Hand-over after the visit to the drone rental firm

They rent small drones to inspection and search crews and want their own stabilised zoom camera to hang underneath: a gimbal with a 10x daylight camera. Units come back knocked, dusty and grabbed by the lens. They would take 500 a year.

What they need
- Keep a target in view while the aircraft circles it any number of times, banking up to 45 degrees, in wind up to 15 m/s.
- Look straight down while the aircraft tilts 20 degrees.
- Picture steady to 0.05 degrees; 90 deg/s about each axis.
- No more than 600 g.
- In every attitude, stay within 145 mm below the mounting face and inside a 165 mm circle about the mount's centre.
- 12 V, 5.4 W while moving.
- Survive 50 N down through the camera in a hard landing, and a 50 N shove straight back on the lens while it looks ahead.
- Dusty sites, dry weather. No wires for a hirer to catch.
- Recording card changed in the field without tools.
- A damaged axis swapped at their own bench, which has hand tools but no soldering.

What is fixed
- Their aircraft mount: a 6 mm spigot with a 1.5 mm key for heading, four M2.5 screws on a 12 mm circle, and eight spring pins on a 1.27 mm grid inside the spigot for 12 V, ground, serial and 100 Mbit/s Ethernet.
- The 10x camera block we already buy: 63 x 34 x 35 mm, 78 g, with M2 inserts underneath and behind.

Money and making
- Works cost below 900 euro.
- We are a small turning and milling shop with three-axis mills and one assembly bench. Tooling money is 2,000 euro for the whole product, about one small, simple mould.

---

**What the knocks and the wind ask for**

Sizes are from the camera ball's centre; x runs aft.

1. **Two loads size the structure.** The landing puts 50 N down at the ball. The shove puts 50 N back at lens height, far below the yaw bearings, so it is the hard case for yaw.

2. **Torque is small if the masses balance.** Yaw is worst.
   - Reaching 90 deg/s in 0.1 s takes about 0.5 kg x (0.04 m)² x 15.7 rad/s² = 0.013 N m.
   - A 15 m/s side wind puts about 0.8 N on the ball, 13.7 mm from the axis: 0.011 N m.
   - With a little imbalance the sum is just under 0.03 N m. A 10 mm balance error on a 0.29 kg ball would take that much alone, so balance decides where the axes go.

**Three axes that clear each other**

3. **Order: yaw, roll, pitch.** A slanted arm hangs from the yaw motor and carries the roll motor behind the ball. A yoke reaches forward round the ball to the pitch axis. Yaw lies 13.7 mm behind the ball's centre, and yaw and roll lie 3.65 mm toward the pitch motor, to balance its weight.

4. **Arm at 38 degrees.** A square corner would need about 64 mm of arm where the slant needs 46. The yoke's corners are bevelled at 36.5 degrees so that it rolls beneath the slant. Roll runs to 85 degrees each way. Pitch runs from 115 down to 90 up, so the view straight down holds at 25 degrees of tilt.

5. **The ball is held on both sides.** Hung from the pitch motor alone, it would load that motor's inner bearing with 50 x 40.6 / 7.8 = 260 N. A plain journal opposite cuts each side's share to about 25 N.

**One motor, used three times**

6. **Direct drive.** A geared servo is cheaper per newton metre, but 0.1 degree of backlash is already twice the allowed shake. A frameless motor with a 28 mm stator and 14 poles gives 0.03 N m continuously and 0.05 N m for seconds. An encoder magnet sits on each shaft's nut.

7. **The same stator, magnet ring, nut and circuit board serve all three axes.** This follows from the cost aim. Shafts and bearing tubes differ, because the bearings need different spreads.

8. **Yaw bearings set the top piece.** Each motor has two 10 x 15 x 4 bearings, rated at about 435 N static.
   - At yaw their centres are 8.8 mm apart, and the shove puts 50 x 71.4 / 8.8 = 406 N on the lower one.
   - A separate shaft flange under the bell would take 2.2 mm of that spread, and the load would be 50 x 69.2 / 6.6 = 524 N. So cap and spindle are one piece.
   - At roll the tube reaches back into the arm: 13.8 mm apart, and 50 x 75.2 / 13.8 = 272 N in a landing.

9. **Preload without fitting.** A wave washer pushes the front outer ring up to its balls with 15 N while a slow retaining compound sets. Spacer length then needs no lapping. In the shove, the roll motor's front bond carries 50 N on about 170 mm², or 0.3 MPa.

**Wires that nobody can catch**

10. **A slip ring in the yaw spindle.** A coiled lead would need a stop and a count of turns. The 12-ring capsule, 6.5 mm across, gives three rings each to 12 V and ground, two to serial and four to Ethernet. Three 1 A rings cover the 1.8 A drawn with all motors at their limit.

11. **Leads run inside.** They lie in covered channels in the arm and a covered groove in the yoke. The roll and pitch shafts have 6.5 mm bores, so a 5 mm wide plug passes and leads arrive finished.

**A ball built round the stock camera**

12. **88 mm across.** Window with its ring, 63 mm camera, tracker board and heat pad stack to 81 mm along the view, and a hump behind makes room for the board. The pad, squeezed to 3.65 mm, passes the video chip's 1 W into the shell with a rise of about 12 K: 0.00365 / (3 x 0.0001).

13. **Shells of 6061 with a 1.6 mm wall.** Every further 0.5 mm adds about 27 g over some 20,000 mm².

14. **The card sits behind a silicone plug** in the hump's side. With the lens tilted up, a fingertip reaches it.

15. **Narrow gaps are there to keep dust out.** Each bell's rim runs 0.3 mm from the fixed face behind it, with a lip or ring inside the mouth. The window squeezes a 1 mm O-ring by 20 %. Rubbing shaft seals would add friction that the motors feel.

**Arm strength**

16. **7075 for arm, yoke, shafts and bells.** The arm is 18 mm wide and 7.1 mm thick on its slant. Where the wire channels and a cover screw weaken it, the section modulus is about 72 mm³. The landing gives 50 x 67 / 72 = about 47 MPa, against a yield near 500.

**Making 500 a year**

- Die-cast shells and arm would save machine time, but their dies alone exceed the 2,000 euro. The main structure is turned or milled from stock.
- Turned: cap, shafts, bells, carriers, spacers, nuts, lids, bezel. Concentric seats suit the lathe; screw holes and pockets follow.
- Milled: arm, yoke, two side housings, camera carrier, shells. The arm's channels are cut on an angle plate, so no five-axis machine is needed.
- Laser-cut sheet: the two wire covers, which are also bent, the yaw lead guard and the roll stop ring.
- The tooling money goes on one two-plate mould, for the card plug.
- Bought: stators, magnets, seven bearings, slip ring, camera, connectors, screws.

**Assembly and service**

1. Build the three motors, slip ring already in the yaw spindle, then make its leads' two splices and put their plugs on.
2. Screw pitch motor and idler hub to the camera carrier, add camera and boards, trim the balance with the camera's ±0.5 mm slide, which the shells will hide, and close the shells.
3. Fit the yaw motor to the arm, pass its plugs and splices through the lead guard, glue the splices to the guard, plug the leads in, and close the covers. Add the roll motor, then the yoke.
4. Fit the idler housing and its bearing, slide the ball's journal in, and close the pitch side. The idler bearing has 0.15 mm of room all round and slow epoxy, so the journal centres it before the bond sets.
5. Plug the video lead under the idler's lid and zero the encoders.

**Check against the brief**

- Endless circling: met, by the slip ring. Bank: met, 85 degrees for the 45 asked. Straight down at 20 degrees of tilt: met, 25.
- Steadiness, and 90 deg/s in 15 m/s wind: to be tested. The torque sum is an estimate.
- Mass: met on paper at 492 g of 600; weigh the first one.
- Space: met, about 132 mm of the 145 below the mount at the worst mix of roll and pitch, where a corner of the hump points down, and a 148 mm circle inside the 165.
- 12 V, 5.4 W: to be measured; the budget is 0.45 A.
- Landing: met, 272 N of 435 on the worst bearing.
- Shove on the lens, looking ahead: met at the bearings, 406 N of 435, a margin of only 7 %. With the camera against its downward stop, the same shove would put about 610 N on that bearing and could dent it. That stays open: yaw bearings about 4 mm further apart would just carry it and widen the 7 %, or the buyer has to say whether a warning in a handling sheet is enough. The 1.1 mm window is of chemically strengthened glass, in case a thumb puts the whole push on it: over a 12 mm patch that gives about 40 MPa, and plain glass may break from about 45 and cut the hand. The window is still to be tested.
- Dust: to be tested. It is not rainproof.
- No loose wires: met. Card without tools: to be tested, as the plug stands out only 0.8 mm for a fingernail.
- Mount: met in plan, with spigot hole, key notch, threads and contact lands to suit. The hole is drawn without play and is 1.4 mm deep to the lands, so the spigot's tolerance and length and its pins' travel have to be asked of the buyer before release.
- Swapping an axis with hand tools: met for roll, once the ball is out of the yoke. To be tested for pitch, which means opening the ball and may need the idler bearing bonded afresh to suit the new motor. Met for yaw: its slip ring leads have two soldered splices, which their bench couldn't make, so the spare motor comes with its splices made and plugs on. A plug of 5 x 1.1 mm measures 5.1 mm from corner to corner, and plugs and splices pass the lead guard's 6 mm hole one by one. The old leads are cut off, and the new splices are glued to a fresh guard packed with the spare. The ball has to come out here too, as the video lead runs unbroken from the slip ring to the idler.
- Cost: not costed. Parts, machine hours and bench hours have to be added up against 900 euro and 500 a year, and the mould priced against 2,000 euro, before release. The shared motor parts, one camera block and absence of dies serve it.

design.py (build123d, millimetres) builds the pieces and their assembly, and ends with product, the parts list, where each made piece names the folder of its shop programs. Its other words: bodies: what moves as one, the first standing still; joins: how the copies of a body hold; joints: a tree, each at 0 in the pose drawn; cables: drawn only; order: each copy with the way it comes from, and how far; show: about six seconds of the product at work; stands: false if it is held, hung or bolted down; mounted: what a wall, door or bench holds; yearly: how many are made in a year; spec: the ratings, loads, sizes and flows of such a product; drives: what moves each axis; tools: tool points with their payload. Part 1 of 3:

FILE: design.py
"""Three-axis drone gimbal with a 10x zoom camera. x runs aft, z up; the ball's centre is the datum of the links."""

import functools
import math

from build123d import *


# ---- Axes, from the ball's centre
BALL_R = 44
YAW_X = 13.7
AXIS_Y = -3.65  # yaw and roll axes lie toward the pitch motor, for balance
HUB_Z = 55.5  # underside of the yaw hub
YOKE_BACK = 56.1
TAIL_X = 85.4
WIDTH = 91.2

# ---- Screws and pins
M2, M2_CLEAR, M2_CBORE, M2_HEAD, M2_CSINK = 2, 2.2, 4.2, 2, 4.5
M16, M16_CLEAR, M16_CSINK = 1.6, 1.8, 3.6
CORE = {1.6: 1.25, 2: 1.6, 2.5: 2.05}  # tap drills
PIN_D, PIN_L, PIN_HOLE = 2, 5, 2.03  # ISO 2338, bonded in one piece and sliding in the next
PIN_DRILL = 1.85
EDGE = 0.2  # break at the seams
LEAD = 0.3  # lead-in of seats and spigots

# ---- Motor, the same at all three axes but for the spread of its bearings; its z starts at the stator carrier's face
MOTOR_R = 17.25
GAP = 0.3
BELL_FACE = 10.7
BELL_FLOOR = 9.9
PILOT_R, PILOT_H, PILOT_PLAY, PILOT_SEAT = 7.5, 0.8, 0.015, 1
BELL_SQUARE = 16
DOWEL_ANGLE = 67.5
RING_R, RING_IRON, RING_Z = 16.2, 0.8, (1.6, 6.6)
GLUE = 0.025
STATOR_R, STATOR_BORE, STATOR_Z, BACK_IRON, COIL, AIR_GAP = 14, 8.5, (1.4, 6.4), 1.1, 1, 0.25  # 2805 stator
SLOTS, POLES = 12, 14
BEARING_RI, BEARING_RO, BEARING_W, RACE_R = 5, 7.5, 4, 5.65  # 6700ZZ
BEARING_SEAT = BEARING_RO + 0.01  # room for retaining compound
WAVE_R, WAVE_T, WAVES = (6.1, 7.4), 0.2, 3  # wave washer under each front bearing's outer ring
WAVE_FREE, WAVE_ROOM, WAVE_PRESS = 1.6, 0.9, 0.2  # its free and fitted height, and how far it is drawn into that ring
JOURNAL_R = BEARING_RI - 0.005  # the inner rings slide on
TUBE_BORE, SHOULDER_R, TUBE_RELIEF = 6.9, 9.1, 10
FLANGE_R, FLANGE_T, LIP_R, LIP_H = 15.75, 4.4, 14.9, 1.2
YAW_FLANGE = 3.2  # thinner, to leave the slip ring's leads their room
BAND = 3.6  # middle band of the roll housing
ROLL_STOP, ROLL_LIP = 87, 14.05  # the roll motor base's lip is open over this travel
STOP_RING_T, STOP_RING_W, STOP_RING_SLIT, SHOE_R, SHOE_HALF = 1.2, 1, 2, 14.2, 30  # the shoe passes over the stator at assembly
STOP_KEY, STOP_NOTCH = 3.8, 4  # the shoe's key, and its notch in the roll bell's rim, underneath
SHAFT_BORE, SHAFT_FLANGE_R, SHAFT_FLANGE_T = 3.25, 13.7, 2.2  # a plug passes the bore
RACE_SPACER = (5.025, 5.9)  # bore and outside radius
TAIL_D, TAIL_PITCH, TAIL_RUN_OUT = 9, 0.5, 1  # the nut's thread
NUT_R, NUT_SLOT = 5.8, (1.5, 0.7)
MAGNET_R, MAGNET_BORE, MAGNET_T, SENSOR_R = 7.5, 5.5, 2, 10
BOLT_R, BOLT_ANGLE = 13, 52
POCKET_R, LOBE_R, BLEND = 15.3, 2.1, 2.1
PARTS_R, PARTS_DEPTH, PARTS_BLEND = 14.4, 2, 1.6  # room under the board
POST_R, POST_AT = 1.9, 12.7
SPACER = (2, 6)  # radius and length, under the roll and tracker boards
PHASE_R, PHASE_STEP, PHASE_D = 9.9, 13, 1.2
PHASE_SLEEVE = (0.6, 1.15)  # bore and outside
BOARD_T, BOARD_GAP, BOARD_CORNER = 0.8, 0.3, 2.5
SOCKET_W, SOCKET_L, SOCKET_H = 6.6, 4.3, 1.4  # JST ACH, four ways
PLUG, PLUG_PITCH = (3.4, 5, 0.3), 1.2  # length, width, floor of its socket
LEAD_WAYS, SUPPLY_WAYS = 4, 5  # JST ACH; the tracker board's 12 V plug has a fifth, empty way, and is too wide for its video socket
JOINT_SOCKETS = [(-12.2, 0, 0), (10.5, 2.5, 0)]  # x, y, way of the lead: one faces the shaft, one the housing's wall

# ---- Yaw cap, slip ring and hub covers
CAP_T, CAP_HOLE = 4, 3
MOUNT_R, MOUNT_D = 6, 2.5
MOUNT_DEPTH = (3.6, 4.3)  # tapped and drilled
CAP_SCREW_DEPTH, CAP_DOWEL_DEPTH = (2.8, 3.5), (2.4, 3)  # tapped or reamed, and drilled
CAP_KEY = 1.5  # a notch in the centre hole that takes the mount's key and gives the heading
CONTACT_DEPTH, CONTACT_NOTCH, CONTACT_BLEND = 1.4, (3.4, 0.6), 0.5  # the mount's spring pins land on this board
LAND_D, LAND_PITCH, CONTACT_TURN = 0.9, 1.27, 45  # eight gold lands on a square grid
CONTACT_R, CONTACT_STEP, CONTACT_BORE = 2.4, 22, 2.8  # plated holes for the slip ring's fixed leads, and the spacer round them
SLIP_R, SLIP_L = 3.25, 13.5  # capsule slip ring
STUB_R, STUB_L, STUB_FLATS = 1.75, 2, 2.5  # its rotor
FORK_R, FORK_H, FORK_SLOT = 2.75, 3, 2.8  # turns that rotor with the arm
COVER_R, COVER_T, YAW_COVER_T, DISH_R, DISH_FLOOR = 16.25, 1.5, 2, 10.5, 0.6
GUARD_R, GUARD_T, GUARD_HOLE, GUARD_WINDOW = 16.1, 0.4, 3, (7.2, 10.4, 1)  # where its windows start, their width and corners
SPLICE, SPLICE_X, SPLICE_Y = (5, 2.2, 1.2), 3, (8, 5.6)  # three leads into one, for 12 V and for ground
PLAY = 0.05

# ---- Arm
HUB_H, HUB_EDGE = 8.3, 0.5
ARM_W, ARM_TOP, ARM_ROUND, ARM_BLEND = 18, 62.4, 0.8, 3.2
ARM_SLANT, ARM_T, KNEE_X = 38, 7.1, 35.3
UPRIGHT = (71.5, 81)
ARM_RADII = (4, 2.5, 8, 10)  # under the knee, in the elbow, behind the elbow, over the knee
REBATE_W, ARM_COVER_T, REBATE_END, REBATE_RELIEF, COVER_PLAY = 12.6, 1.5, 18, 1.2, 0.3
CHANNEL_Y, CHANNEL_W, CHANNEL_D = 3.6, 3, 4.8
WAY_R, WAY_TOP, WAY_X = 7, 20.2, (72.3, 79.3)  # undercut from the roll hub into the channels
ARM_SCREWS = (23, 40)  # down the slant from the knee
ROLL_COVER_SINK = 0.3

# ---- Yoke and side housings
STRAP_H, STRAP_EDGE, STRAP_BLEND = 15.5, 0.4, 4
PITCH_OUT, PITCH_IN, IDLER_IN = -50.4, -41, 31.2
IDLER_OUT = PITCH_OUT + WIDTH
LAP, TONGUE = (24.4, 33.9), 4.8
STRAP_SCREW = (29, 4.75)
LAP_PIN, LAP_PIN_OUT, LAP_PIN_DEPTH = (32.1, 5.95), 1.6, (1.8, 2.3)  # bonded in the tongue; reamed and drilled depth in the strap
YOKE_FRONT, YOKE_SLANT, YOKE_KNEES, YOKE_RADII = 50.5, 36.5, (40.4, 37), (5, 5, 10)
LUG, LUG_R = 22, 3
LUG_HOLE, LUG_CBORE, LUG_BUSH = 4, 2.5, 1.6
GROOVE_H, GROOVE_D = 3.5, 3.2
LINER_T, LINER_H, LINER_ENDS, LINER_SCREW, LINER_HOLE = 1.2, 14, (25, 28), (20, 4), 2
CONE_R, CONE_Y, PLATE_R, IDLER_R = 23, 30.5, 18, 18.7
PLATE_T, BELL_ROOM, MOUTH = 2.9, 17.65, (19.6, 4.2)
WINDOW, WIRE_OFFSET, NOTCH_L = (6, 2.5), 2.6, 3  # a plug passes the window, and its lead the tongue's notch as the strap slides on
WINDOW_SLEEVE = (0.2, 8.5)  # wall and length
FIELD_R, LID_FIELD_R, FIELD_D = 10.5, 11.5, 0.2
LID_R, LID_T, LID_SCREW_R, LID_ANGLES = 17.7, 1.6, 15, (51, 180, -51)
IDLER_POCKET, IDLER_SEAT, IDLER_FLOOR, IDLER_BOSS = 17.1, 31.3, 32, 8.7
IDLER_BOND = 0.15  # round the idler's bearing, which is bonded in line with the motor's
LINK, LINK_CORNER, LINK_R, LINK_SOCKETS = (11.2, 7.4), 0.5, 12.5, [(-2.9, 0, 180), (2.9, 0, 0)]  # where the ball's video lead is plugged
IDLER_SCREW_R, IDLER_SPIGOT, JOURNAL_END = 10.5, 2, 35.5
STOP_R, STOP_ANGLE, STOP_W, STOP_D, STOP_OUT = 14.8, -115, 2.4, 1.8, 1.9
PITCH_RANGE, OVERRUN = (-115, 90), 2  # it holds the view straight down with the aircraft tilted 25 degrees

# ---- Ball
BAND_Y, SIDE_Y = 22, 30
STEPS = [(35, 22), (32.4, 26), (29.6, 26), (27, 30)]  # radius, y
STEP_ROUND, STEP_COVE = 0.6, 1
LENS_X = -40.7
HUMP_SIDE = [(20, 31), (25, 28.2), (29, 26.2), (34, 25.1), (38.4, 24.3), (40.3, 23.5), (40.9, 21.8), (40.2, 19.4), (39.6, 16.6), (40.3, 13), (41.7, 7.4), (42.4, 0)]
HUMP_CROWN = [(26, 33.5), (31.2, 28.9), (34.8, 26.7), (37.9, 25.5), (40.5, 24.7), (42.1, 23.7), (42.7, 22), (42.2, 19.4), (41.9, 16.6), (42.7, 13), (44, 7.6), (44.8, 0)]
RECESS_X, RECESS_Z, RECESS_W, RECESS_D = 15.5, 26, 25.6, 0.7  # it runs out against the hump
SHELL_SCREW, SHELL_CBORE, SHELL_SEAT = (18, 36.2), 4.4, 6
RUN_OUT = (9.2, 1)  # the counterbores open outward here and leave no feather edge
WALL, SHELL_LIP, SHELL_BOSS, BOSS_FLANK, INNER_ROUND = 1.6, (0.85, 1.2), 3.1, 63, 3.2
OPENING_R = 17.4
FRONT_WALL = -35
HUMP_ROOMS, HUMP_FLOOR, PAD_ROOMS, PAD_FLOOR = [(40.6, 44.4), (42, 26)], 38.7, [(37, 24), (20, 42.4)], 40.2
BEZEL_R, BEZEL_PITCH, BEZEL_BORE, BEZEL_T, BEZEL_SLOT = 16, 0.5, 14, 2.5, (1.5, 0.6)
GLASS_R, GLASS_T, APERTURE_R, THREAD_DEPTH = 15.6, 1.1, 13, 2.6
CARD_WELL, CARD_WELL_X, CARD_WELL_D = (13, 5, 1.25), 37.9, 2  # a fingertip reaches the microSD card here, behind the idler's strap
CARD_COVER_GRIP, CARD_COVER_OUT, CARD_COVER_IN, CARD_PLAY = 0.4, 0.8, 1.2, 0.2
ORING_BORE, ORING_CORD, ORING_ROOM, ORING_SEAT = 27, 1, 0.8, 14.6  # a dust seal, squeezed 20 % when the glass sits on its ledge

# ---- Camera and its carrier
CHEEK, CHEEK_H, CARRIER_L = (24.3, 27.5), 13, 14
DECK, DECK_W, DECK_WINDOW, BULKHEAD, WINDOW_R = (18, 21), 16, (20, 14), 6, 3.2
EAR, EAR_R, EAR_BOSS = (22.5, 22.8), 3.2, 2.6
ACCESS_D = 4.6
CONTROL, CONTROL_T, CONTROL_HOLES, STUD = (29, 32), 1, (11, 12.5), (2.25, 2)
CONTROL_SOCKETS = [(10.5, -4.5, 0), (10.5, 4.5, 0)]
CAMERA_X, CAMERA_W, CAMERA_TOP, BARREL_R = (-34.3, -23, 12, 28.5), 34, 17, 13.5
RELAY, SENSOR_T, FRONT_GROUP = (27, 28), 5, 13
CAMERA_FEET, BALANCE_SLOT = (7, 11), 1
TRACKER, TRACKER_T, TRACKER_HOLES = (37, 38), 1.2, (13.5, 14)
TRACKER_TAB, TAB_CORNER = (20.6, 18), 1  # carries the card's socket out to the shell
TRACKER_SOCKETS = [(5.1, 13.5, 90), (16.5, -2, 0)]  # supply and video
FLAT_SOCKET, FLAT_SLOT, FLAT_AT, FLAT_T = (5.6, 16.1, 2), (4.2, 12.6, 0.4), (0, -13.5, -90), 0.3  # Hirose FH12, 24 ways, for the camera's flat lead
CARD_SOCKET, CARD, CARD_ASIDE = (15.9, 13.8, 1.7), (14.2, 11.2, 1), 0.4  # Hirose DM3AT, and its slot for a microSD card, off its middle
CARD_END, CARD_OUT = 21.6, 1.6  # the latched card ends here, so far out of that mouth, and is pushed 0.8 further in
CHIP, CHIP_AT, PAD = (10, 0.85), (-5.25, 0), (10, 4.5)  # width and height; the rear shell squeezes the pad by 19 %
LEAD_D, LEAD_PITCH, BEND = 0.6, 0.65, 2  # one wire of a lead, its room beside the next, and its usual radius

# ---- Worked out
YAW_FACE = HUB_Z + HUB_H
CAP_TOP = BELL_FACE + CAP_T
ROLL_FACE = YOKE_BACK + BELL_FACE
ROLL_HUB = ROLL_FACE + BAND
PITCH_FACE = -CHEEK[1] - BELL_FACE
TRACKER_X = CAMERA_X[3] + SPACER[1]
CONTROL_Z = DECK[1] + STUD[1]
GLASS_X = LENS_X + BEZEL_T
GLASS_SEAT = GLASS_X + GLASS_T
SHAFT_END = BELL_FACE + PILOT_H
SHAFT_FLANGE = BELL_FLOOR - SHAFT_FLANGE_T
NUT_T = GAP + MAGNET_T
STUB_END = BELL_FACE - SLIP_L - STUB_L
GUARD_Z = YAW_COVER_T - HUB_H
CARD_X = TRACKER_X + TRACKER_T + CARD_SOCKET[2] / 2 + 0.1
CARD_AT = (CARD_END - CARD_OUT - CARD_SOCKET[0] / 2, CARD_ASIDE, 0)
# The outer faces of each motor's bearings, rear and front; its board lies level with the rear one.
YAW_STACK = (-YAW_FLANGE, BELL_FLOOR - GAP)
ROLL_STACK = (-FLANGE_T - SPACER[1], SHAFT_FLANGE - GAP)
PITCH_STACK = (-FLANGE_T, SHAFT_FLANGE - GAP)
SLANT = math.radians(ARM_SLANT)
DOWN = (Align.CENTER, Align.CENTER, Align.MAX)
UP = (Align.CENTER, Align.CENTER, Align.MIN)
CUT = Mode.SUBTRACT


def polar(r, angle):
    return r * math.cos(math.radians(angle)), r * math.sin(math.radians(angle))


def corners(a, b):
    return [(a, b), (-a, b), (-a, -b), (a, -b)]


BOLTS = corners(*polar(BOLT_R, BOLT_ANGLE))
BELL_HOLES = corners(BELL_SQUARE / 2, BELL_SQUARE / 2)
DOWEL = polar(BELL_SQUARE / math.sqrt(2), DOWEL_ANGLE)
POSTS = [(0, POST_AT), (0, -POST_AT)]
PHASES = [polar(PHASE_R, -90 + k * PHASE_STEP) for k in (-1, 0, 1)]
MOUNT_HOLES = [polar(MOUNT_R, 45 + 90 * k) for k in range(4)]
LID_HOLES = [polar(LID_SCREW_R, a) for a in LID_ANGLES]
IDLER_HOLES = [polar(IDLER_SCREW_R, 90 * k) for k in range(4)]
STRAP_HOLES = [(STRAP_SCREW[0], s * STRAP_SCREW[1]) for s in (1, -1)]
LAP_PINS = [(LAP_PIN[0], s * LAP_PIN[1]) for s in (1, -1)]
LINER_HOLES = [(AXIS_Y + y, z) for y, z in corners(*LINER_SCREW)]
STOP_AT = polar(STOP_R, STOP_ANGLE)
LINK_ANGLE = (LID_ANGLES[0] + LID_ANGLES[1]) / 2
STOP_MIDDLE = STOP_ANGLE - sum(PITCH_RANGE) / 2
STOP_HALF = (PITCH_RANGE[1] - PITCH_RANGE[0]) / 2 + OVERRUN - math.degrees((STOP_W - PIN_D) / 2 / STOP_R)
# The slip ring's fixed leads, in threes: 12 V, signals, ground, signals
CONTACT_HOLES = [polar(CONTACT_R, CONTACT_TURN + 90 * side + k * CONTACT_STEP) for side in range(4) for k in (-1, 0, 1)]

# Each joint's z points from its stator to its bell, and its x to where the harness passes the housing's wall.
YAW = Plane((YAW_X, AXIS_Y, YAW_FACE), x_dir=(1, 0, 0), z_dir=(0, 0, 1))
ROLL = Plane((ROLL_FACE, AXIS_Y, 0), x_dir=(0, 0, 1), z_dir=(-1, 0, 0))
PITCH = Plane((0, PITCH_FACE, 0), x_dir=(1, 0, 0), z_dir=(0, 1, 0))
IDLER = Plane((0, 0, 0), x_dir=(1, 0, 0), z_dir=(0, 1, 0))
LINK_PLANE = Plane(IDLER.location * Rot(0, 0, LINK_ANGLE) * Pos(LINK_R, 0, IDLER_FLOOR) * Rot(0, 0, 90))
UNDERSIDE = Plane((KNEE_X, AXIS_Y, HUB_Z), x_dir=(math.cos(SLANT), 0, -math.sin(SLANT)), z_dir=(-math.sin(SLANT), 0, -math.cos(SLANT)))


# ---- Sketches and features that several pieces share


def outline(points, plane=Plane.XY):
    """A polygon; a third number rounds that corner."""
    with BuildSketch(plane) as sketch:
        with BuildLine():
            Polyline(*[p[:2] for p in points], close=True)
        make_face()
        for p in points:
            if len(p) > 2:
                fillet(sketch.vertices().sort_by_distance((p[0], p[1], 0))[0], p[2])
    return sketch.sketch


def section(points):
    """The half section of a turned piece, as radius and z."""
    return outline(points, Plane.XZ)


def sector(half):
    """A wedge about -x, so many degrees to each side, that reaches past a motor."""
    return outline([(0, 0)] + [polar(2 * MOTOR_R, 180 + half * k / 2) for k in range(-2, 3)])


def lobed(radius, lobes, blend, plane=Plane.XY):
    """A circle with round lobes (centre, radius) that stand in from its rim, blended into it."""
    marks = []
    for (x, y), r in sorted(lobes, key=lambda lobe: math.atan2(lobe[0][1], lobe[0][0])):
        d, a, centre = math.hypot(x, y), math.degrees(math.atan2(y, x)), Vector(x, y)
        spread = math.degrees(math.acos((d * d + (radius - blend) ** 2 - (r + blend) ** 2) / (2 * d * (radius - blend))))
        flanks = []
        for side in (-1, 1):
            middle, rim = Vector(polar(radius - blend, a + side * spread)), Vector(polar(radius, a + side * spread))
            touch = centre + (middle - centre).normalized() * r
            flanks.append([rim, middle + ((rim + touch) / 2 - middle).normalized() * blend, touch])
        marks.append((a - spread, a + spread, [*flanks[0], Vector(polar(d - r, a)), *flanks[1][::-1]]))
    with BuildSketch(plane) as sketch:
        with BuildLine():
            for (_, end, p), (start, _, q) in zip(marks, marks[1:] + marks[:1]):
                for k in (0, 2, 4):
                    ThreePointArc(*p[k : k + 3])
                ThreePointArc(p[-1], polar(radius, end + (start - end) % 360 / 2), q[0])
        make_face()
    return sketch.sketch


def board_pocket(plane, less=0.0):
    """The room for a joint board, between the four screw lobes."""
    return lobed(POCKET_R - less, [(p, LOBE_R + less) for p in BOLTS], BLEND - less, plane)


def bore(d, depth):
    Cylinder(d / 2, depth, align=DOWN, mode=CUT)


def tapped(d, depth, drilled=0):
    bore(d, depth)
    if drilled:
        bore(CORE[d], drilled)


def reamed(d, depth, drilled):
    bore(d, depth)
    bore(PIN_DRILL, drilled)


def countersunk(d, mouth, depth):
    bore(d, depth)
    Cone(d / 2, mouth / 2, (mouth - d) / 2, align=DOWN, mode=CUT)


def led_in(radius, depth, lead=LEAD):
    """A seat with a chamfered mouth."""
    countersunk(2 * radius, 2 * (radius + lead), depth)


def facing(plane, z, way=1):
    """The plane at z along another, looking the same way or back."""
    return Plane(plane.origin + plane.z_dir * z, x_dir=plane.x_dir, z_dir=plane.z_dir * way)


def places(plane, z, points, way=1):
    """Places at points of a plane, at height z, looking along it or back."""
    return [plane.location * Pos(x, y, z) * Rot(0 if way > 0 else 180, 0, 0) for x, y in points]


CENTRE = [(0, 0)]

# ---- Motor pieces

BELL_OUTSIDE = [(MOTOR_R - EDGE, BELL_FACE), (MOTOR_R, BELL_FACE - EDGE), (MOTOR_R, GAP + 0.1), (MOTOR_R - 0.1, GAP)]
BELL_INSIDE = [(RING_R + GLUE + LEAD, GAP), (RING_R + GLUE, GAP + LEAD), (RING_R + GLUE, RING_Z[1]), (RING_R - 0.6, RING_Z[1]), (RING_R - 0.6, BELL_FLOOR), (PILOT_R + EDGE, BELL_FLOOR), (PILOT_R, BELL_FLOOR + EDGE), (PILOT_R, BELL_FACE)]


def make_rotor_bell():
    """It carries only the magnets: the link's screws clamp its web on the shaft's flange."""
    with BuildPart() as bell:
        revolve(section(BELL_OUTSIDE + BELL_INSIDE), Axis.Z)
        with Locations(*places(Plane.XY, BELL_FACE, BELL_HOLES)):
            bore(M2_CLEAR, BELL_FACE - BELL_FLOOR)
        with Locations((*DOWEL, BELL_FACE)):
            bore(PIN_HOLE, BELL_FACE - BELL_FLOOR)
    return bell.part


def make_roll_bell():
    """A rotor bell with a notch for the stop ring's key."""
    with BuildPart() as bell:
        add(make_rotor_bell())
        Box(2 * MOTOR_R, STOP_NOTCH, RING_Z[0], align=(Align.MAX, Align.CENTER, Align.MIN), mode=CUT)
    return bell.part


def stator_seat(stack):
    r, end = STATOR_BORE - GLUE, stack[1]
    return [(r - LEAD, end), (r, end - LEAD), (r, STATOR_Z[0]), (SHOULDER_R, STATOR_Z[0]), (SHOULDER_R, LIP_H)]


def wave_seat(stack):
    return stack[1] - BEARING_W - WAVE_ROOM


def front_seat(stack):
    """The wave washer lies on its floor and pushes the outer rings apart with 15 N."""
    (rear, front), floor = stack, wave_seat(stack)
    return [(BEARING_SEAT + LEAD, front), (BEARING_SEAT, front - LEAD), (BEARING_SEAT, floor), (TUBE_BORE, floor), (TUBE_BORE, rear + BEARING_W)]


def rear_seat(stack):
    """The tube ends short of the board."""
    end = stack[0] + GAP
    return [(BEARING_SEAT + LEAD, end), (BEARING_SEAT, end + LEAD), (BEARING_SEAT, stack[0] + BEARING_W)]


def spigot(flange):
    return [(FLANGE_R, LEAD - flange), (FLANGE_R - LEAD, -flange)]


def carrier_relief(flange):
    return [(TUBE_RELIEF, -flange), (TUBE_RELIEF, GAP - flange)]


CARRIER_RIM = [(FLANGE_R - EDGE, LIP_H), (FLANGE_R, LIP_H - EDGE)]
BASE_RIM = [(LIP_R, LIP_H), (LIP_R, 0), (MOTOR_R - 0.1, 0), (MOTOR_R, -0.1), (MOTOR_R, EDGE + PLAY - BAND), (MOTOR_R - EDGE, PLAY - BAND), (FLANGE_R, PLAY - BAND), *spigot(FLANGE_T)]
BASE_TUBE = [(STATOR_BORE, -FLANGE_T), (STATOR_BORE, ROLL_STACK[0] + GAP + EDGE), (STATOR_BORE - EDGE, ROLL_STACK[0] + GAP)]


def stator_mount(stack, rim, lip):
    """Bearing tube and flange, with a lip in front and the holes for motor screws, board and winding."""
    with BuildPart() as mount:
        revolve(section(stator_seat(stack) + rim + rear_seat(stack) + front_seat(stack)[::-1]), Axis.Z)
        with BuildSketch():
            Circle(lip)
            Circle(SHOULDER_R, mode=CUT)
        extrude(amount=LIP_H, mode=CUT)
        with Locations(*BOLTS):
            tapped(M2, FLANGE_T)
        with Locations(*POSTS):
            tapped(M16, FLANGE_T)
        with Locations(*PHASES):
            bore(PHASE_D, FLANGE_T)
    return mount.part


def flat_carrier(stack):
    """The board lies on its flange, over a pocket for the parts."""
    flange = -stack[0]
    with BuildPart() as carrier:
        add(stator_mount(stack, CARRIER_RIM + spigot(flange) + carrier_relief(flange), LIP_R))
        with BuildSketch(Plane.XY.offset(-flange)):
            add(lobed(PARTS_R, [(p, POST_R) for p in BOLTS + POSTS], PARTS_BLEND))
            Circle(STATOR_BORE, mode=CUT)
        extrude(amount=PARTS_DEPTH, mode=CUT)
    return carrier.part


def make_stator_carrier():
    return flat_carrier(YAW_STACK)


def make_pitch_carrier():
    return flat_carrier(PITCH_STACK)


def make_roll_motor_base():
    """Its tube reaches back into the arm's hub, to spread the bearings."""
    with BuildPart() as base:
        add(stator_mount(ROLL_STACK, BASE_RIM + BASE_TUBE, ROLL_LIP))
        with BuildSketch():
            Circle(FLANGE_R)
            Circle(ROLL_LIP - 1, mode=CUT)
            add(sector(ROLL_STOP + SHOE_HALF), mode=Mode.INTERSECT)
        extrude(amount=LIP_H, mode=CUT)
    return base.part


def make_roll_stop_ring():
    """Its shoe runs between the ends of the base's lip, and is so long that their push goes straight to the key and the bell's wall.
    The ring is slit, so that it enters the magnet ring's seat however the cut falls."""
    with BuildPart() as stop:
        with BuildSketch():
            Circle(RING_R)
            Rectangle(MOTOR_R, STOP_KEY, align=(Align.MAX, Align.CENTER))
            Circle(MOTOR_R - PLAY, mode=Mode.INTERSECT)
            Circle(SHOE_R, mode=CUT)
            add(sector(SHOE_HALF), mode=Mode.INTERSECT)
            add(Circle(RING_R, mode=Mode.PRIVATE) - Circle(RING_R - STOP_RING_W, mode=Mode.PRIVATE))
            with Locations((RING_R, 0)):
                Rectangle(4 * STOP_RING_W, STOP_RING_SLIT, mode=CUT)
        extrude(amount=STOP_RING_T)
    return stop.part


def spindle(stack):
    """From the tail: the nut's thread, the journal of both bearings, and the shoulder for the front one."""
    (rear, front), r = stack, TAIL_D / 2 - 0.01
    tail, step = rear - NUT_T, rear + TAIL_RUN_OUT
    return [(r - LEAD, tail), (r, tail + LEAD), (r, step), (JOURNAL_R - LEAD, step), (JOURNAL_R, step + LEAD), (JOURNAL_R, front), (RACE_R, front), (RACE_R, front + GAP)]


SHAFT_RIM = [(SHAFT_FLANGE_R - EDGE, SHAFT_FLANGE), (SHAFT_FLANGE_R, SHAFT_FLANGE + EDGE)]
SHAFT_PILOT = [(PILOT_R - PILOT_PLAY - LEAD, SHAFT_END), (PILOT_R - PILOT_PLAY, SHAFT_END - LEAD), (PILOT_R - PILOT_PLAY, BELL_FLOOR), (SHAFT_FLANGE_R - EDGE, BELL_FLOOR), (SHAFT_FLANGE_R, BELL_FLOOR - EDGE)]


def flanged_shaft(stack):
    """The link is screwed to its flange, so that the tilting moment passes no joint on its way to the bearings."""
    tail = stack[0] - NUT_T
    inside = [(SHAFT_BORE + LEAD, SHAFT_END), (SHAFT_BORE, SHAFT_END - LEAD), (SHAFT_BORE, tail + LEAD), (SHAFT_BORE + LEAD, tail)]
    with BuildPart() as shaft:
        revolve(section(spindle(stack) + SHAFT_RIM + SHAFT_PILOT[::-1] + inside), Axis.Z)
        with Locations(*places(Plane.XY, BELL_FLOOR, BELL_HOLES)):
            tapped(M2, SHAFT_FLANGE_T)
        with Locations((*DOWEL, BELL_FLOOR)):
            bore(PIN_HOLE, SHAFT_FLANGE_T)
    return shaft.part


def make_motor_shaft():
    return flanged_shaft(PITCH_STACK)


def make_roll_shaft():
    return flanged_shaft(ROLL_STACK)


def race_gap(stack):
    return stack[1] - stack[0] - 2 * BEARING_W


def race_spacer(stack):
    """The nut clamps both inner rings on it. Its length doesn't set the preload: the front outer ring follows it."""
    return ring(*RACE_SPACER, 0, race_gap(stack))


def make_yaw_spacer():
    return race_spacer(YAW_STACK)


def make_roll_spacer():
    return race_spacer(ROLL_STACK)


def make_pitch_spacer():
    return race_spacer(PITCH_STACK)


NUT_OUTSIDE = [(MAGNET_BORE - GLUE - EDGE, NUT_T), (MAGNET_BORE - GLUE, NUT_T - EDGE), (MAGNET_BORE - GLUE, GAP), (NUT_R, GAP), (NUT_R, 0)]


def make_shaft_nut():
    """The encoder's magnet is bonded round it."""
    with BuildPart() as nut:
        revolve(section(NUT_OUTSIDE + [(TAIL_D / 2 + EDGE, 0), (TAIL_D / 2, EDGE), (TAIL_D / 2, NUT_T)]), Axis.Z)
        with Locations((0, 0, NUT_T)):
            Box(3 * NUT_R, *NUT_SLOT, align=DOWN, mode=CUT)
    return nut.part


def make_joint_board():
    with BuildPart() as board:
        extrude(board_pocket(Plane.XY, BOARD_GAP), BOARD_T, dir=(0, 0, 1))
        with Locations((0, 0, BOARD_T)):
            bore(2 * (MAGNET_R + BOARD_GAP), BOARD_T)
        with Locations(*places(Plane.XY, BOARD_T, POSTS)):
            bore(M16_CLEAR, BOARD_T)
    return board.part


# ---- Yaw cap and covers

CAP_OUTSIDE = [(PILOT_R - PILOT_PLAY - LEAD, BELL_FLOOR), (PILOT_R - PILOT_PLAY, BELL_FLOOR + LEAD), (PILOT_R - PILOT_PLAY, BELL_FACE), (MOTOR_R - EDGE, BELL_FACE), (MOTOR_R, BELL_FACE + EDGE), (MOTOR_R, CAP_TOP - LEAD), (MOTOR_R - LEAD, CAP_TOP)]
CONTACT_TOP = CAP_TOP - CONTACT_DEPTH
CONTACT_Z = CONTACT_TOP - BOARD_T
KEY_AT = (-CAP_HOLE, 0)


def make_yaw_cap():
    """Cap and yaw spindle in one piece. The mount's spigot enters the centre hole, and its key the notch; z is the motor's.
    The slip ring, with the contact board on it, goes in from the tail as far as the shoulder under that hole."""
    tail = YAW_STACK[0] - NUT_T
    with BuildPart() as cap:
        revolve(section(spindle(YAW_STACK) + CAP_OUTSIDE + [(CAP_HOLE, CAP_TOP), (CAP_HOLE, tail)]), Axis.Z)
        with Locations(*places(Plane.XY, tail, CENTRE, -1)):
            led_in(SLIP_R + GLUE, CONTACT_TOP - tail)
        with Locations((0, 0, CAP_TOP)):
            led_in(CAP_HOLE, CONTACT_DEPTH)
        with Locations((*KEY_AT, CAP_TOP)):
            bore(CAP_KEY, CAP_TOP - CONTACT_Z)
        with Locations(*places(Plane.XY, CAP_TOP, MOUNT_HOLES)):
            tapped(MOUNT_D, *MOUNT_DEPTH)
        with Locations(*places(Plane.XY, BELL_FACE, BELL_HOLES, -1)):  # the bell is screwed on from inside
            tapped(M2, *CAP_SCREW_DEPTH)
        with Locations(*places(Plane.XY, BELL_FACE, [DOWEL], -1)):
            reamed(PIN_HOLE, *CAP_DOWEL_DEPTH)
    return cap.part


def make_contact_board():
    """As wide as the slip ring. A pin through the key's notch and its own clocks it while the bond sets."""
    with BuildPart() as board:
        with BuildSketch() as sketch:
            Circle(SLIP_R)
            with Locations((-CONTACT_NOTCH[0], 0)):
                Circle(CONTACT_NOTCH[1], mode=CUT)
            fillet([v for v in sketch.vertices() if abs(v.Y) > PLAY], CONTACT_BLEND)
        extrude(amount=BOARD_T)
    return board.part


def lid_rim(radius, thick):
    return [(radius - LEAD, -thick), (radius, LEAD - thick), (radius, -EDGE), (radius - EDGE, 0)]


def dished_cover(thick):
    with BuildPart() as cover:
        revolve(section(lid_rim(COVER_R - PLAY, thick) + [(0, 0), (0, -DISH_FLOOR), (DISH_R, -DISH_FLOOR), (DISH_R, -thick)]), Axis.Z)
        with Locations(*BOLTS):
            countersunk(M2_CLEAR, M2_CSINK, thick)
    return cover.part


def make_hub_cover():
    return dished_cover(COVER_T)


def make_yaw_cover():
    """Its fork takes the slip ring's rotor by the flats. The leads leave by the slot, six each way, and lie two deep in the dish."""
    with BuildPart() as cover:
        add(dished_cover(YAW_COVER_T))
        with Locations((0, 0, -DISH_FLOOR)):
            Cylinder(FORK_R, FORK_H + YAW_COVER_T - DISH_FLOOR, align=DOWN)
        chamfer(cover.edges().group_by(Axis.Z)[0], LEAD)
        with Locations((0, 0, -DISH_FLOOR)):
            Box(3 * FORK_R, FORK_SLOT, 2 * FORK_H, align=DOWN, mode=CUT)
    return cover.part


def make_lead_guard():
    """Clamped under the yaw cover, it roofs the dish and keeps the leads off the spindle's tail, nut and magnet."""
    start, width, corner = GUARD_WINDOW
    with BuildPart() as guard:
        with BuildSketch():
            Circle(GUARD_R)
            Circle(GUARD_HOLE, mode=CUT)
            with PolarLocations(start + GUARD_R / 2, 2):
                RectangleRounded(GUARD_R, width, corner, mode=CUT)
            with Locations(*BOLTS):
                Circle(M2_CLEAR / 2, mode=CUT)
        extrude(amount=GUARD_T)
    return guard.part


def make_idler_cover():
    with BuildPart() as lid:
        revolve(section(lid_rim(LID_R, LID_T) + [(LID_FIELD_R, 0), (LID_FIELD_R, -FIELD_D), (0, -FIELD_D), (0, -LID_T)]), Axis.Z)
        with Locations(*LID_HOLES):
            countersunk(M2_CLEAR, M2_CSINK, LID_T)
    return lid.part


# ---- Arm

ARM_SIDE = Plane.XZ.offset(-AXIS_Y)


def underside(depth):
    """Knee and elbow of the arm's inner face, or of a face that lies deeper in it."""
    knee, x = KNEE_X + depth * math.tan(SLANT / 2), UPRIGHT[0] + depth
    return (knee, HUB_Z + depth), (x, HUB_Z + depth - (x - knee) * math.tan(SLANT))


def under_cut(depth, start, end, plane, relief=0):
    """The side view of a cut that follows the inner face, from x = start down to z = end; the cutter runs past each bend by the relief."""
    (x0, z0), (x1, z1) = bends = underside(depth)
    if relief:
        bends = [(x0 + relief, z0), (x0 + relief, z0 - relief * math.tan(SLANT)), (x1 - relief / math.tan(SLANT), z1 + relief), (x1, z1 + relief)]
    return outline([(start, HUB_Z + depth), *bends, (UPRIGHT[0] + depth, end), (UPRIGHT[0] - 1, end), *underside(-1)[::-1], (start, HUB_Z - 1)], plane)


def flare(plane):
    """Where the arm's sides sweep out into a hub: the hub's axis is the origin, and the arm runs along x."""
    r, half = MOTOR_R - 0.15, ARM_W / 2
    centre = Vector(math.sqrt((r + ARM_BLEND) ** 2 - (half + ARM_BLEND) ** 2), half + ARM_BLEND)
    a, b = Vector(centre.X, half), centre.normalized() * r
    with BuildSketch(plane) as sketch:
        with BuildLine():
            RadiusArc(a, b, ARM_BLEND)
            Polyline(b, (b.X - 2, b.Y - 1.5), (b.X - 2, 0))
            Line((a.X, 0), a)
            mirror(about=Plane.XZ)
        make_face()
    return sketch.sketch


def make_yaw_arm():
    knee, elbow = underside(0)
    back = lambda z: KNEE_X + ARM_T / math.sin(SLANT) + (HUB_Z - z) / math.tan(SLANT)
    shoulder = ARM_TOP - (UPRIGHT[1] - back(ARM_TOP)) * math.tan(SLANT)
    root = POCKET_R - 0.5
    with BuildPart() as arm:
        side = [(YAW_X + root, HUB_Z), (*knee, ARM_RADII[0]), (*elbow, ARM_RADII[1]), (UPRIGHT[0], root), (UPRIGHT[1], root), (UPRIGHT[1], shoulder, ARM_RADII[2]), (back(ARM_TOP), ARM_TOP, ARM_RADII[3]), (YAW_X + root, ARM_TOP)]
        extrude(outline(side, ARM_SIDE), ARM_W / 2, both=True)
        extrude(flare(facing(YAW, -HUB_H)), ARM_TOP - HUB_Z, dir=(0, 0, 1))
        extrude(flare(facing(ROLL, ROLL_FACE - UPRIGHT[0])), UPRIGHT[1] - UPRIGHT[0], dir=(1, 0, 0))
        sides = [e for e in arm.edges() if min(abs((e @ t).Y - AXIS_Y) for t in (0, 1)) > ARM_W / 2 - 0.01]
        fillet([e for e in sides if e.geom_type == GeomType.CIRCLE or e.length > ARM_W / 1.8 or abs((e % 0).X if e.center().Z > HUB_Z - 1 else (e % 0).Z) > 0.99], ARM_ROUND)
        # Hubs
        yaw_hub = [(0, -HUB_H), (MOTOR_R - HUB_EDGE, -HUB_H), (MOTOR_R, HUB_EDGE - HUB_H), (MOTOR_R, 0), (0, 0)]
        add(YAW.location * revolve(section(yaw_hub), Axis.Z, mode=Mode.PRIVATE))
        tail = ROLL_FACE - TAIL_X
        roll_hub = [(0, tail), (MOTOR_R - HUB_EDGE, tail), (MOTOR_R, tail + HUB_EDGE), (MOTOR_R, -BAND), (0, -BAND)]
        add(ROLL.location * revolve(section(roll_hub), Axis.Z, mode=Mode.PRIVATE))
        for motor, face, flange in ((YAW, 0, YAW_FLANGE), (ROLL, -BAND, FLANGE_T)):
            with Locations(*places(motor, face, CENTRE)):
                led_in(FLANGE_R + PILOT_PLAY, flange + face)
        for motor, end, recess in ((YAW, -HUB_H, YAW_COVER_T + GUARD_T), (ROLL, tail, COVER_T + ROLL_COVER_SINK)):
            extrude(board_pocket(motor), -end, dir=-motor.z_dir, mode=CUT)
            with Locations(*places(motor, end, CENTRE, -1)):
                bore(2 * COVER_R, recess)
            with Locations(*places(motor, 0, BOLTS)):
                bore(M2_CLEAR, -end)
        # Two wire channels under a flush cover
        extrude(under_cut(ARM_COVER_T, YAW_X, REBATE_END, ARM_SIDE, REBATE_RELIEF), REBATE_W / 2, both=True, mode=CUT)
        for y in (CHANNEL_Y, -CHANNEL_Y):
            extrude(under_cut(CHANNEL_D, YAW_X, REBATE_END + CHANNEL_W / 2, ARM_SIDE.offset(y)), CHANNEL_W / 2, both=True, mode=CUT)
            with Locations(*places(ROLL, ROLL_FACE - UPRIGHT[0], [(REBATE_END + CHANNEL_W / 2, y)])):
                bore(CHANNEL_W, CHANNEL_D)
        with Locations(*places(ROLL, ROLL_FACE - WAY_X[0], [(WAY_TOP - WAY_R, 0)])):
            bore(2 * WAY_R, WAY_X[1] - WAY_X[0])
        with Locations(*places(UNDERSIDE, -ARM_COVER_T, [(s, 0) for s in ARM_SCREWS])):
            tapped(M16, 3.2, 3.9)
    return arm.part


def make_arm_cover():
    t, half, end = ARM_COVER_T, REBATE_W / 2 - COVER_PLAY, REBATE_END + COVER_PLAY
    (knee, elbow), (deep_knee, deep_elbow) = underside(0), underside(t)
    with BuildPart() as cover:
        side = [(YAW_X + MOTOR_R / 2, HUB_Z), (*knee, ARM_RADII[0]), (*elbow, ARM_RADII[1]), (UPRIGHT[0], end), (UPRIGHT[0] + t, end), (*deep_elbow, ARM_RADII[1] + t), (*deep_knee, ARM_RADII[0] + t), (YAW_X + MOTOR_R / 2, HUB_Z + t)]
        extrude(outline(side, ARM_SIDE), half, both=True)
        with Locations(YAW.location):
            bore(2 * (COVER_R + COVER_PLAY), 2 * HUB_H)
        fillet(cover.edges().filter_by(Axis.X).group_by(Axis.Z)[0], BLEND)
        with Locations(*places(UNDERSIDE, 0, [(s, 0) for s in ARM_SCREWS])):
            countersunk(M16_CLEAR, M16_CSINK, t)
    return cover.part


# ---- Yoke


def yoke_inside(depth, start):
    """The yoke's inner face in plan, or a face that lies deeper in it, from the pitch side round to the idler side."""
    slant = math.radians(YOKE_SLANT)
    knee, x = YOKE_KNEES[0] + depth * math.tan(slant / 2), YOKE_FRONT + depth
    rise, r = (x - knee) * math.tan(slant), YOKE_RADII[0] + depth
    near, far = PITCH_IN - depth, IDLER_IN + depth
    return [(start, near), (knee, near, r), (x, near + rise, r), (x, far - rise, r), (knee, far, r), (start, far)]


def make_yoke_bridge():
    rise = (YOKE_BACK - YOKE_KNEES[1]) * math.tan(math.radians(YOKE_SLANT))
    start = LAP[0] + PLAY
    outside = [(start, IDLER_IN + TONGUE), (LAP[1], IDLER_IN + TONGUE), (LAP[1], IDLER_OUT), (YOKE_KNEES[1], IDLER_OUT, YOKE_RADII[1]), (YOKE_BACK, IDLER_OUT - rise, YOKE_RADII[2]), (YOKE_BACK, PITCH_OUT + rise, YOKE_RADII[2]), (YOKE_KNEES[1], PITCH_OUT, YOKE_RADII[1]), (LAP[1], PITCH_OUT), (LAP[1], PITCH_IN - TONGUE), (start, PITCH_IN - TONGUE)]
    front, back = ROLL_FACE - YOKE_FRONT, BELL_FACE
    with BuildPart() as yoke:
        extrude(outline(yoke_inside(0, start) + outside), STRAP_H / 2, both=True)
        inner = outline(yoke_inside(GROOVE_D, 0)).face()
        chamfer([e for e in yoke.edges().filter_by(Plane.XY) if e.center().X > LAP[1] + 0.1 and not inner.is_inside(((e @ 0.5).X, (e @ 0.5).Y, 0))], STRAP_EDGE)
        with BuildSketch(facing(ROLL, back)):
            RectangleRounded(LUG, LUG, LUG_R)
        extrude(amount=front - back)
        extrude(outline(yoke_inside(GROOVE_D, 0)), GROOVE_H / 2, both=True, mode=CUT)
        with Locations(*places(ROLL, back, CENTRE, -1)):
            led_in(PILOT_R, PILOT_SEAT)
            bore(2 * LUG_HOLE, front - back)
        with Locations(*places(ROLL, front, BELL_HOLES)):
            bore(M2_CLEAR, front - back)
            bore(M2_CBORE, LUG_CBORE)
        with Locations(*places(ROLL, front, [DOWEL])):
            bore(PIN_HOLE, front - back)
        with Locations(*[Pos(YOKE_FRONT, y, z) * Rot(0, -90, 0) for y, z in LINER_HOLES]):
            tapped(M16, 3.2, 3.9)
        with Locations(*places(IDLER, IDLER_IN + TONGUE, STRAP_HOLES), *places(IDLER, PITCH_IN, STRAP_HOLES)):
            tapped(M2, TONGUE)
        with Locations(*places(IDLER, IDLER_IN + TONGUE, LAP_PINS), *places(IDLER, PITCH_IN, LAP_PINS)):
            bore(PIN_HOLE, TONGUE)
        with Locations((LAP[0], AXIS_Y, 0)):
            Box(2 * NOTCH_L, 2 * WIDTH, GROOVE_H, mode=CUT)
    return yoke.part


def liner(depth):
    """A face of the yoke cover in plan. On the idler side it ends where the ball's flank comes near."""
    *path, (_, y) = yoke_inside(depth, LINER_ENDS[0])
    return path + [(LINER_ENDS[1], y)]


def make_yoke_cover():
    with BuildPart() as cover:
        extrude(outline(liner(0) + liner(-LINER_T)[::-1]), LINER_H / 2, both=True)
        with Locations(*places(AFT, YOKE_FRONT - LINER_T, LINER_HOLES, -1)):
            countersunk(LINER_HOLE, M16_CSINK, LINER_T)
    return cover.part


def strap(radius, plane):
    """A round plate with its strap."""
    with BuildSketch(plane) as sketch:
        Circle(radius)
        Rectangle(LAP[1] - PLAY, STRAP_H, align=(Align.MIN, Align.CENTER))
        fillet([v for v in sketch.vertices() if 0 < v.X < radius and abs(v.Y) > 1], STRAP_BLEND)
    return sketch.sketch


def lap_joint(face, leaf):
    """Cuts the seat for the yoke's tongue, its screw and dowel holes, and the lead's window. The piece's outer face lies at z = face."""
    with Locations((LAP[0], 0, face - leaf)):
        Box(LAP[1], 2 * STRAP_H, STRAP_H, align=(Align.MIN, Align.CENTER, Align.MAX), mode=CUT)
    with Locations(*places(Plane.XY, face, STRAP_HOLES)):
        bore(M2_CLEAR, leaf)
        bore(M2_CBORE, M2_HEAD + 0.1)
    with Locations(*places(Plane.XY, face - leaf, LAP_PINS, -1)):
        reamed(PIN_HOLE, *LAP_PIN_DEPTH)
    with BuildSketch(Plane.YZ.offset(LAP[0])) as window:
        with Locations((0, face - leaf - TONGUE + WIRE_OFFSET)):
            SlotOverall(*WINDOW)
    extrude(window.sketch, POCKET_R - 1 - LAP[0], mode=CUT)

def make_pitch_housing():
    """z is the distance from the ball's middle."""
    face, step, motor = -PITCH_OUT, -PITCH_IN, -PITCH_FACE
    cone = [(0, CONE_Y), (CONE_R, CONE_Y), (CONE_R, CONE_Y + 0.5)]
    with BuildPart() as cove:  # between the cone and the strap's back
        revolve(section(cone + [(PLATE_R, step, BLEND), (CONE_R, step), (CONE_R, face), (0, face)]), Axis.Z)
        with Locations((0, 0, step)):
            Box(CONE_R, STRAP_H, 2 * BLEND, align=(Align.MIN, Align.CENTER, Align.MAX), mode=Mode.INTERSECT)
    with BuildPart() as housing:
        extrude(strap(PLATE_R, Plane.XY.offset(step)), face - step)
        chamfer(housing.edges().group_by(Axis.Z)[-1], STRAP_EDGE)
        revolve(section(cone + [(PLATE_R, step), (0, step)]), Axis.Z)
        add(cove.part)
        with Locations(*places(Plane.XY, CONE_Y, CENTRE, -1)):
            bore(2 * MOUTH[0], MOUTH[1])
            bore(2 * BELL_ROOM, motor - CONE_Y)
        with Locations(*places(Plane.XY, motor, CENTRE, -1)):
            led_in(FLANGE_R + PILOT_PLAY, FLANGE_T)
        extrude(board_pocket(Plane.XY.offset(motor)), face - PLATE_T - motor, dir=(0, 0, 1), mode=CUT)
        with Locations((0, 0, face)):
            bore(2 * FIELD_R, FIELD_D)
        with Locations(*places(Plane.XY, face, BOLTS)):
            bore(M2_CLEAR, face - motor)
            bore(M2_CBORE, M2_HEAD + 0.1)
        lap_joint(face, face - step - TONGUE)
    return housing.part


def make_idler_housing():
    """z is the distance from the ball's middle."""
    floor = IDLER_SEAT + BEARING_W
    with BuildPart() as housing:
        extrude(strap(IDLER_R - 0.3, Plane.XY.offset(IDLER_IN)), IDLER_OUT - IDLER_IN)
        chamfer(housing.edges().group_by(Axis.Z)[-1], STRAP_EDGE)
        revolve(section([(0, CONE_Y), (CONE_R, CONE_Y), (CONE_R, IDLER_IN), (IDLER_R, IDLER_OUT), (0, IDLER_OUT)]), Axis.Z)
        with Locations((0, 0, IDLER_OUT)):
            bore(2 * (LID_R + PLAY), LID_T)
        extrude(lobed(IDLER_POCKET, [(p, LOBE_R) for p in LID_HOLES + [STOP_AT]], BLEND, Plane.XY.offset(IDLER_FLOOR)), IDLER_OUT - IDLER_FLOOR, dir=(0, 0, 1), mode=CUT)
        with Locations((0, 0, IDLER_FLOOR)):
            Cylinder(IDLER_BOSS, floor - IDLER_FLOOR, align=UP)
        with Locations((0, 0, floor)):
            led_in(BEARING_RO + IDLER_BOND, BEARING_W)
            bore(2 * TUBE_BORE, floor - CONE_Y)
        with Locations((*STOP_AT, IDLER_OUT)):
            bore(PIN_HOLE, IDLER_OUT - CONE_Y)
        with Locations(*places(Plane.XY, IDLER_OUT - LID_T, LID_HOLES)):
            tapped(M2, 5.2, 6.2)
        lap_joint(IDLER_OUT, IDLER_OUT - IDLER_IN - TONGUE)
    return housing.part


HUB_JOURNAL = [(JOURNAL_R - LEAD, JOURNAL_END), (JOURNAL_R, JOURNAL_END - LEAD), (JOURNAL_R, SIDE_Y + 0.8), (RACE_R, SIDE_Y + 0.8), (RACE_R, SIDE_Y), (MOTOR_R - EDGE, SIDE_Y), (MOTOR_R, SIDE_Y - EDGE), (MOTOR_R, CHEEK[1])]
HUB_SPIGOT = [(PILOT_R - PILOT_PLAY - LEAD, CHEEK[1] - IDLER_SPIGOT), (PILOT_R - PILOT_PLAY, CHEEK[1] - IDLER_SPIGOT + LEAD), (PILOT_R - PILOT_PLAY, CHEEK[1])]


def make_idler_hub():
    """z is the distance from the ball's middle."""
    inner = CHEEK[1] - IDLER_SPIGOT
    with BuildPart() as hub:
        inside = [(SHAFT_BORE + 1, inner), (SHAFT_BORE, inner + 1), (SHAFT_BORE, JOURNAL_END - LEAD), (SHAFT_BORE + LEAD, JOURNAL_END)]
        revolve(section(HUB_JOURNAL + HUB_SPIGOT[::-1] + inside), Axis.Z)
        with BuildSketch(Plane.XY.offset(SIDE_Y)):
            SlotArc(Edge.make_three_point_arc(*[polar(STOP_R, STOP_MIDDLE + k * STOP_HALF) for k in (-1, 0, 1)]), STOP_W)
        extrude(amount=-STOP_D, mode=CUT)
        with Locations(*places(Plane.XY, SIDE_Y, IDLER_HOLES)):
            countersunk(M2_CLEAR, M2_CSINK, SIDE_Y - CHEEK[1])
        with Locations((*DOWEL, SIDE_Y)):
            bore(PIN_HOLE, SIDE_Y - CHEEK[1])
    return hub.part


def make_link_board():
    with BuildPart() as board:
        with BuildSketch():
            RectangleRounded(*LINK, LINK_CORNER)
        extrude(amount=BOARD_T)
    return board.part


# ---- Ball


def ball_section(radius, rim, side, rounds):
    """The half section of the ball or of its hollow: an arc between two rims, and the points of one side."""
    with BuildSketch() as sketch:
        with BuildLine():
            ThreePointArc((rim[0], -rim[1]), (radius, 0), rim)
            Polyline(rim, *side, *[(r, -y) for r, y in side[::-1]], (rim[0], -rim[1]))
        make_face()
        for (r, y), size in zip([rim, *side], rounds):
            fillet([sketch.vertices().sort_by_distance((r, s * y, 0))[0] for s in (1, -1)], size)
    return sketch.sketch


def hump_section(points, y):
    both = points + [(x, -z) for x, z in points[-2::-1]]
    curve = Edge.make_spline([Vector(x, y, z) for x, z in both], parameters=HUMP_KNOTS)
    return Face(Wire([curve, Edge.make_line(curve @ 1, curve @ 0)]))


_steps = [math.dist(a, b) + math.dist(c, d) for a, b, c, d in zip(HUMP_SIDE, HUMP_SIDE[1:], HUMP_CROWN, HUMP_CROWN[1:])]
HUMP_KNOTS = [sum((_steps + _steps[::-1])[:k]) for k in range(2 * len(HUMP_SIDE) - 1)]


@functools.cache
def ball_skin():
    """The ball without its hump."""
    rim = (math.sqrt(BALL_R**2 - BAND_Y**2), BAND_Y)
    with BuildPart() as skin:
        revolve(ball_section(BALL_R, rim, STEPS + [(0, SIDE_Y)], [STEP_ROUND, STEP_COVE] * 2 + [STEP_ROUND]), Axis.Y)
    return skin.part


def ball_room():
    """The hollow: a sphere, two cones under the steps and two flats."""
    (r0, y0), _, (r1, y1), _ = STEPS
    normal = math.atan2(r0 - r1, y1 - y0)
    reach, inner, flat = r0 * math.cos(normal) + y0 * math.sin(normal) - WALL, BALL_R - WALL, SIDE_Y - WALL
    rim = polar(inner, math.degrees(normal - math.acos(reach / inner)))
    return ball_section(inner, rim, [((reach - flat * math.sin(normal)) / math.cos(normal), flat), (0, flat)], [2 * INNER_ROUND] * 2)


def four_times(points):
    """A sketch across the ball, mirrored to all four corners."""
    with BuildSketch(Plane.YZ) as sketch:
        add(outline(points))
        mirror(about=Plane.XZ)
        mirror(about=Plane.YZ)
    return sketch.sketch


def screw_bosses():
    y, z = SHELL_SCREW
    a = math.degrees(math.atan2(z, y))
    nose = Vector(y, z) - Vector(polar(SHELL_BOSS / math.sin(math.radians(BOSS_FLANK)), a))
    return four_times([(nose.X, nose.Y, SHELL_BOSS), tuple(nose + Vector(polar(14, a - BOSS_FLANK)))[:2], polar(BALL_R + 6, a), tuple(nose + Vector(polar(16, a + BOSS_FLANK)))[:2]])


def ear_bosses():
    y, z, flat = EAR[0] - EAR_BOSS, EAR[1] - EAR_BOSS + 0.8, SIDE_Y - WALL
    return four_times([(y, z, EAR_BOSS), (flat + 0.05, z - 3.5, BLEND), (flat + 0.05, z - 5.5), (SIDE_Y, z - 5.5), (SIDE_Y, BALL_R), (y - 4, BALL_R), (y, EAR[1] + 2)])


def shell_lip(more):
    """The band inside which the seam lies deeper than it does outside."""
    with BuildSketch(Plane.YZ) as sketch:
        Circle(BALL_R - SHELL_LIP[0] + more)
        Rectangle(2 * (BAND_Y - SHELL_LIP[0] + more), 2 * BALL_R, mode=Mode.INTERSECT)
        fillet(sketch.vertices(), BLEND + more)
    return sketch.sketch


AFT = Plane.YZ
FORE = Plane((0, 0, 0), x_dir=(0, -1, 0), z_dir=(-1, 0, 0))
CARD_PLANE = Plane((CARD_WELL_X, BAND_Y, 0), x_dir=(0, 0, 1), z_dir=(0, 1, 0))


def make_front_shell():
    with BuildPart() as room:
        revolve(ball_room(), Axis.Y)
        split(bisect_by=AFT.offset(FRONT_WALL), keep=Keep.TOP)
        fillet(room.faces().sort_by(Axis.X)[0].edges(), 2 * INNER_ROUND)
        extrude(screw_bosses(), BALL_R, both=True, mode=CUT)
        extrude(ear_bosses(), BALL_R, dir=(-1, 0, 0), mode=CUT)
    with BuildPart() as shell:
        add(ball_skin())
        split(bisect_by=AFT, keep=Keep.BOTTOM)
        split(bisect_by=AFT.offset(LENS_X), keep=Keep.TOP)
        extrude(shell_lip(0), SHELL_LIP[1], dir=(1, 0, 0))
        add(room.part, mode=CUT)
        Cylinder(OPENING_R, 2 * BALL_R, rotation=(90, 0, 0), mode=CUT)
        with Locations(FORE.offset(-LENS_X).location):  # M32 x 0.5 for the bezel
            led_in(BEZEL_R, THREAD_DEPTH, 0.4)
            bore(2 * BEZEL_R - BEZEL_PITCH, GLASS_SEAT - LENS_X)
            bore(2 * ORING_SEAT, GLASS_SEAT + ORING_ROOM - LENS_X)
            bore(2 * APERTURE_R, FRONT_WALL - LENS_X + 1)
        with Locations(*places(AFT, SHELL_LIP[1], corners(*SHELL_SCREW))):
            tapped(M2, 6, 7)
        with Locations(*places(AFT, 0, corners(*EAR))):
            tapped(M2, 5, 6)
    return shell.part


def make_rear_shell():
    with BuildPart() as hump:
        loft([hump_section(HUMP_SIDE, -BAND_Y), hump_section(HUMP_CROWN, 0), hump_section(HUMP_SIDE, BAND_Y)])
        fillet([e for e in hump.edges() if abs(abs(e.center().Y) - BAND_Y) < 0.01 and e.length > 2 * BALL_R], STEP_ROUND + 0.1)
    with BuildPart() as room:
        revolve(ball_room(), Axis.Y)
        split(bisect_by=AFT.offset(HUMP_FLOOR - 0.9), keep=Keep.BOTTOM)
        extrude(screw_bosses(), BALL_R, both=True, mode=CUT)
    with BuildPart() as recess:
        with Locations((RECESS_X, 0, RECESS_Z)):
            Box(BALL_R, RECESS_W, BALL_R, align=(Align.MIN, Align.CENTER, Align.MIN))
        Sphere(BALL_R - RECESS_D, rotation=(90, 0, 0), mode=CUT)
    with BuildPart() as shell:
        add(ball_skin())
        split(bisect_by=AFT, keep=Keep.TOP)
        add(recess.part, mode=CUT)
        add(hump.part)
        extrude(shell_lip(PLAY), SHELL_LIP[1], dir=(1, 0, 0), mode=CUT)
        add(room.part, mode=CUT)
        for size, floor in [(size, HUMP_FLOOR) for size in HUMP_ROOMS] + [(size, PAD_FLOOR) for size in PAD_ROOMS]:
            with BuildPart(mode=CUT) as pocket:
                with BuildSketch(AFT):
                    RectangleRounded(*size, INNER_ROUND)
                extrude(amount=floor)
                fillet(pocket.edges().group_by(Axis.X)[-1], STEP_COVE)
        Cylinder(OPENING_R, 2 * BALL_R, rotation=(90, 0, 0), mode=CUT)
        with Locations(*places(AFT, BALL_R, corners(*SHELL_SCREW))):
            bore(M2_CLEAR, BALL_R)
            bore(SHELL_CBORE, BALL_R - SHELL_SEAT)
        with BuildSketch(AFT.offset(RUN_OUT[0])):
            for screw in map(Vector, corners(*SHELL_SCREW)):
                SlotCenterPoint(screw + screw.normalized() * RUN_OUT[1] / 2, screw, SHELL_CBORE)
        extrude(amount=BALL_R, mode=CUT)
        with BuildSketch(CARD_PLANE):
            RectangleRounded(*CARD_WELL)
        extrude(amount=CARD_WELL_D, both=True, mode=CUT)
    return shell.part


def make_card_cover():
    """A rubber plug for the card's well, relieved over the card wherever the camera is trimmed to."""
    with BuildPart() as cover:
        with BuildSketch(Plane.XY.offset(-CARD_COVER_IN)):
            RectangleRounded(*[size + CARD_COVER_GRIP for size in CARD_WELL])
        extrude(amount=CARD_COVER_IN + CARD_COVER_OUT)
        chamfer(cover.edges().filter_by(Plane.XY), LEAD)
        with Locations((0, 0, CARD_END + CARD_PLAY - BAND_Y)):
            Box(CARD[1] + CARD_PLAY, CARD_WELL[1], CARD_COVER_IN, align=(Align.CENTER, Align.MAX, Align.MAX), mode=CUT)
    return cover.part


BEZEL_OUTSIDE = [(BEZEL_R - LEAD, 0), (BEZEL_R, LEAD), (BEZEL_R, BEZEL_T - LEAD), (BEZEL_R - LEAD, BEZEL_T)]
BEZEL_INSIDE = [(BEZEL_BORE + 0.8, BEZEL_T), (BEZEL_BORE, BEZEL_T - 0.8), (BEZEL_BORE, 0)]


def make_lens_bezel():
    with BuildPart() as bezel:
        revolve(section(BEZEL_OUTSIDE + BEZEL_INSIDE), Axis.Z)
        with Locations((0, 0, BEZEL_T)):  # slots for a lens spanner
            Box(3 * BEZEL_R, *BEZEL_SLOT, align=DOWN, mode=CUT)
    return bezel.part


FEET = corners(*CAMERA_FEET)
STUDS = corners(*CONTROL_HOLES)
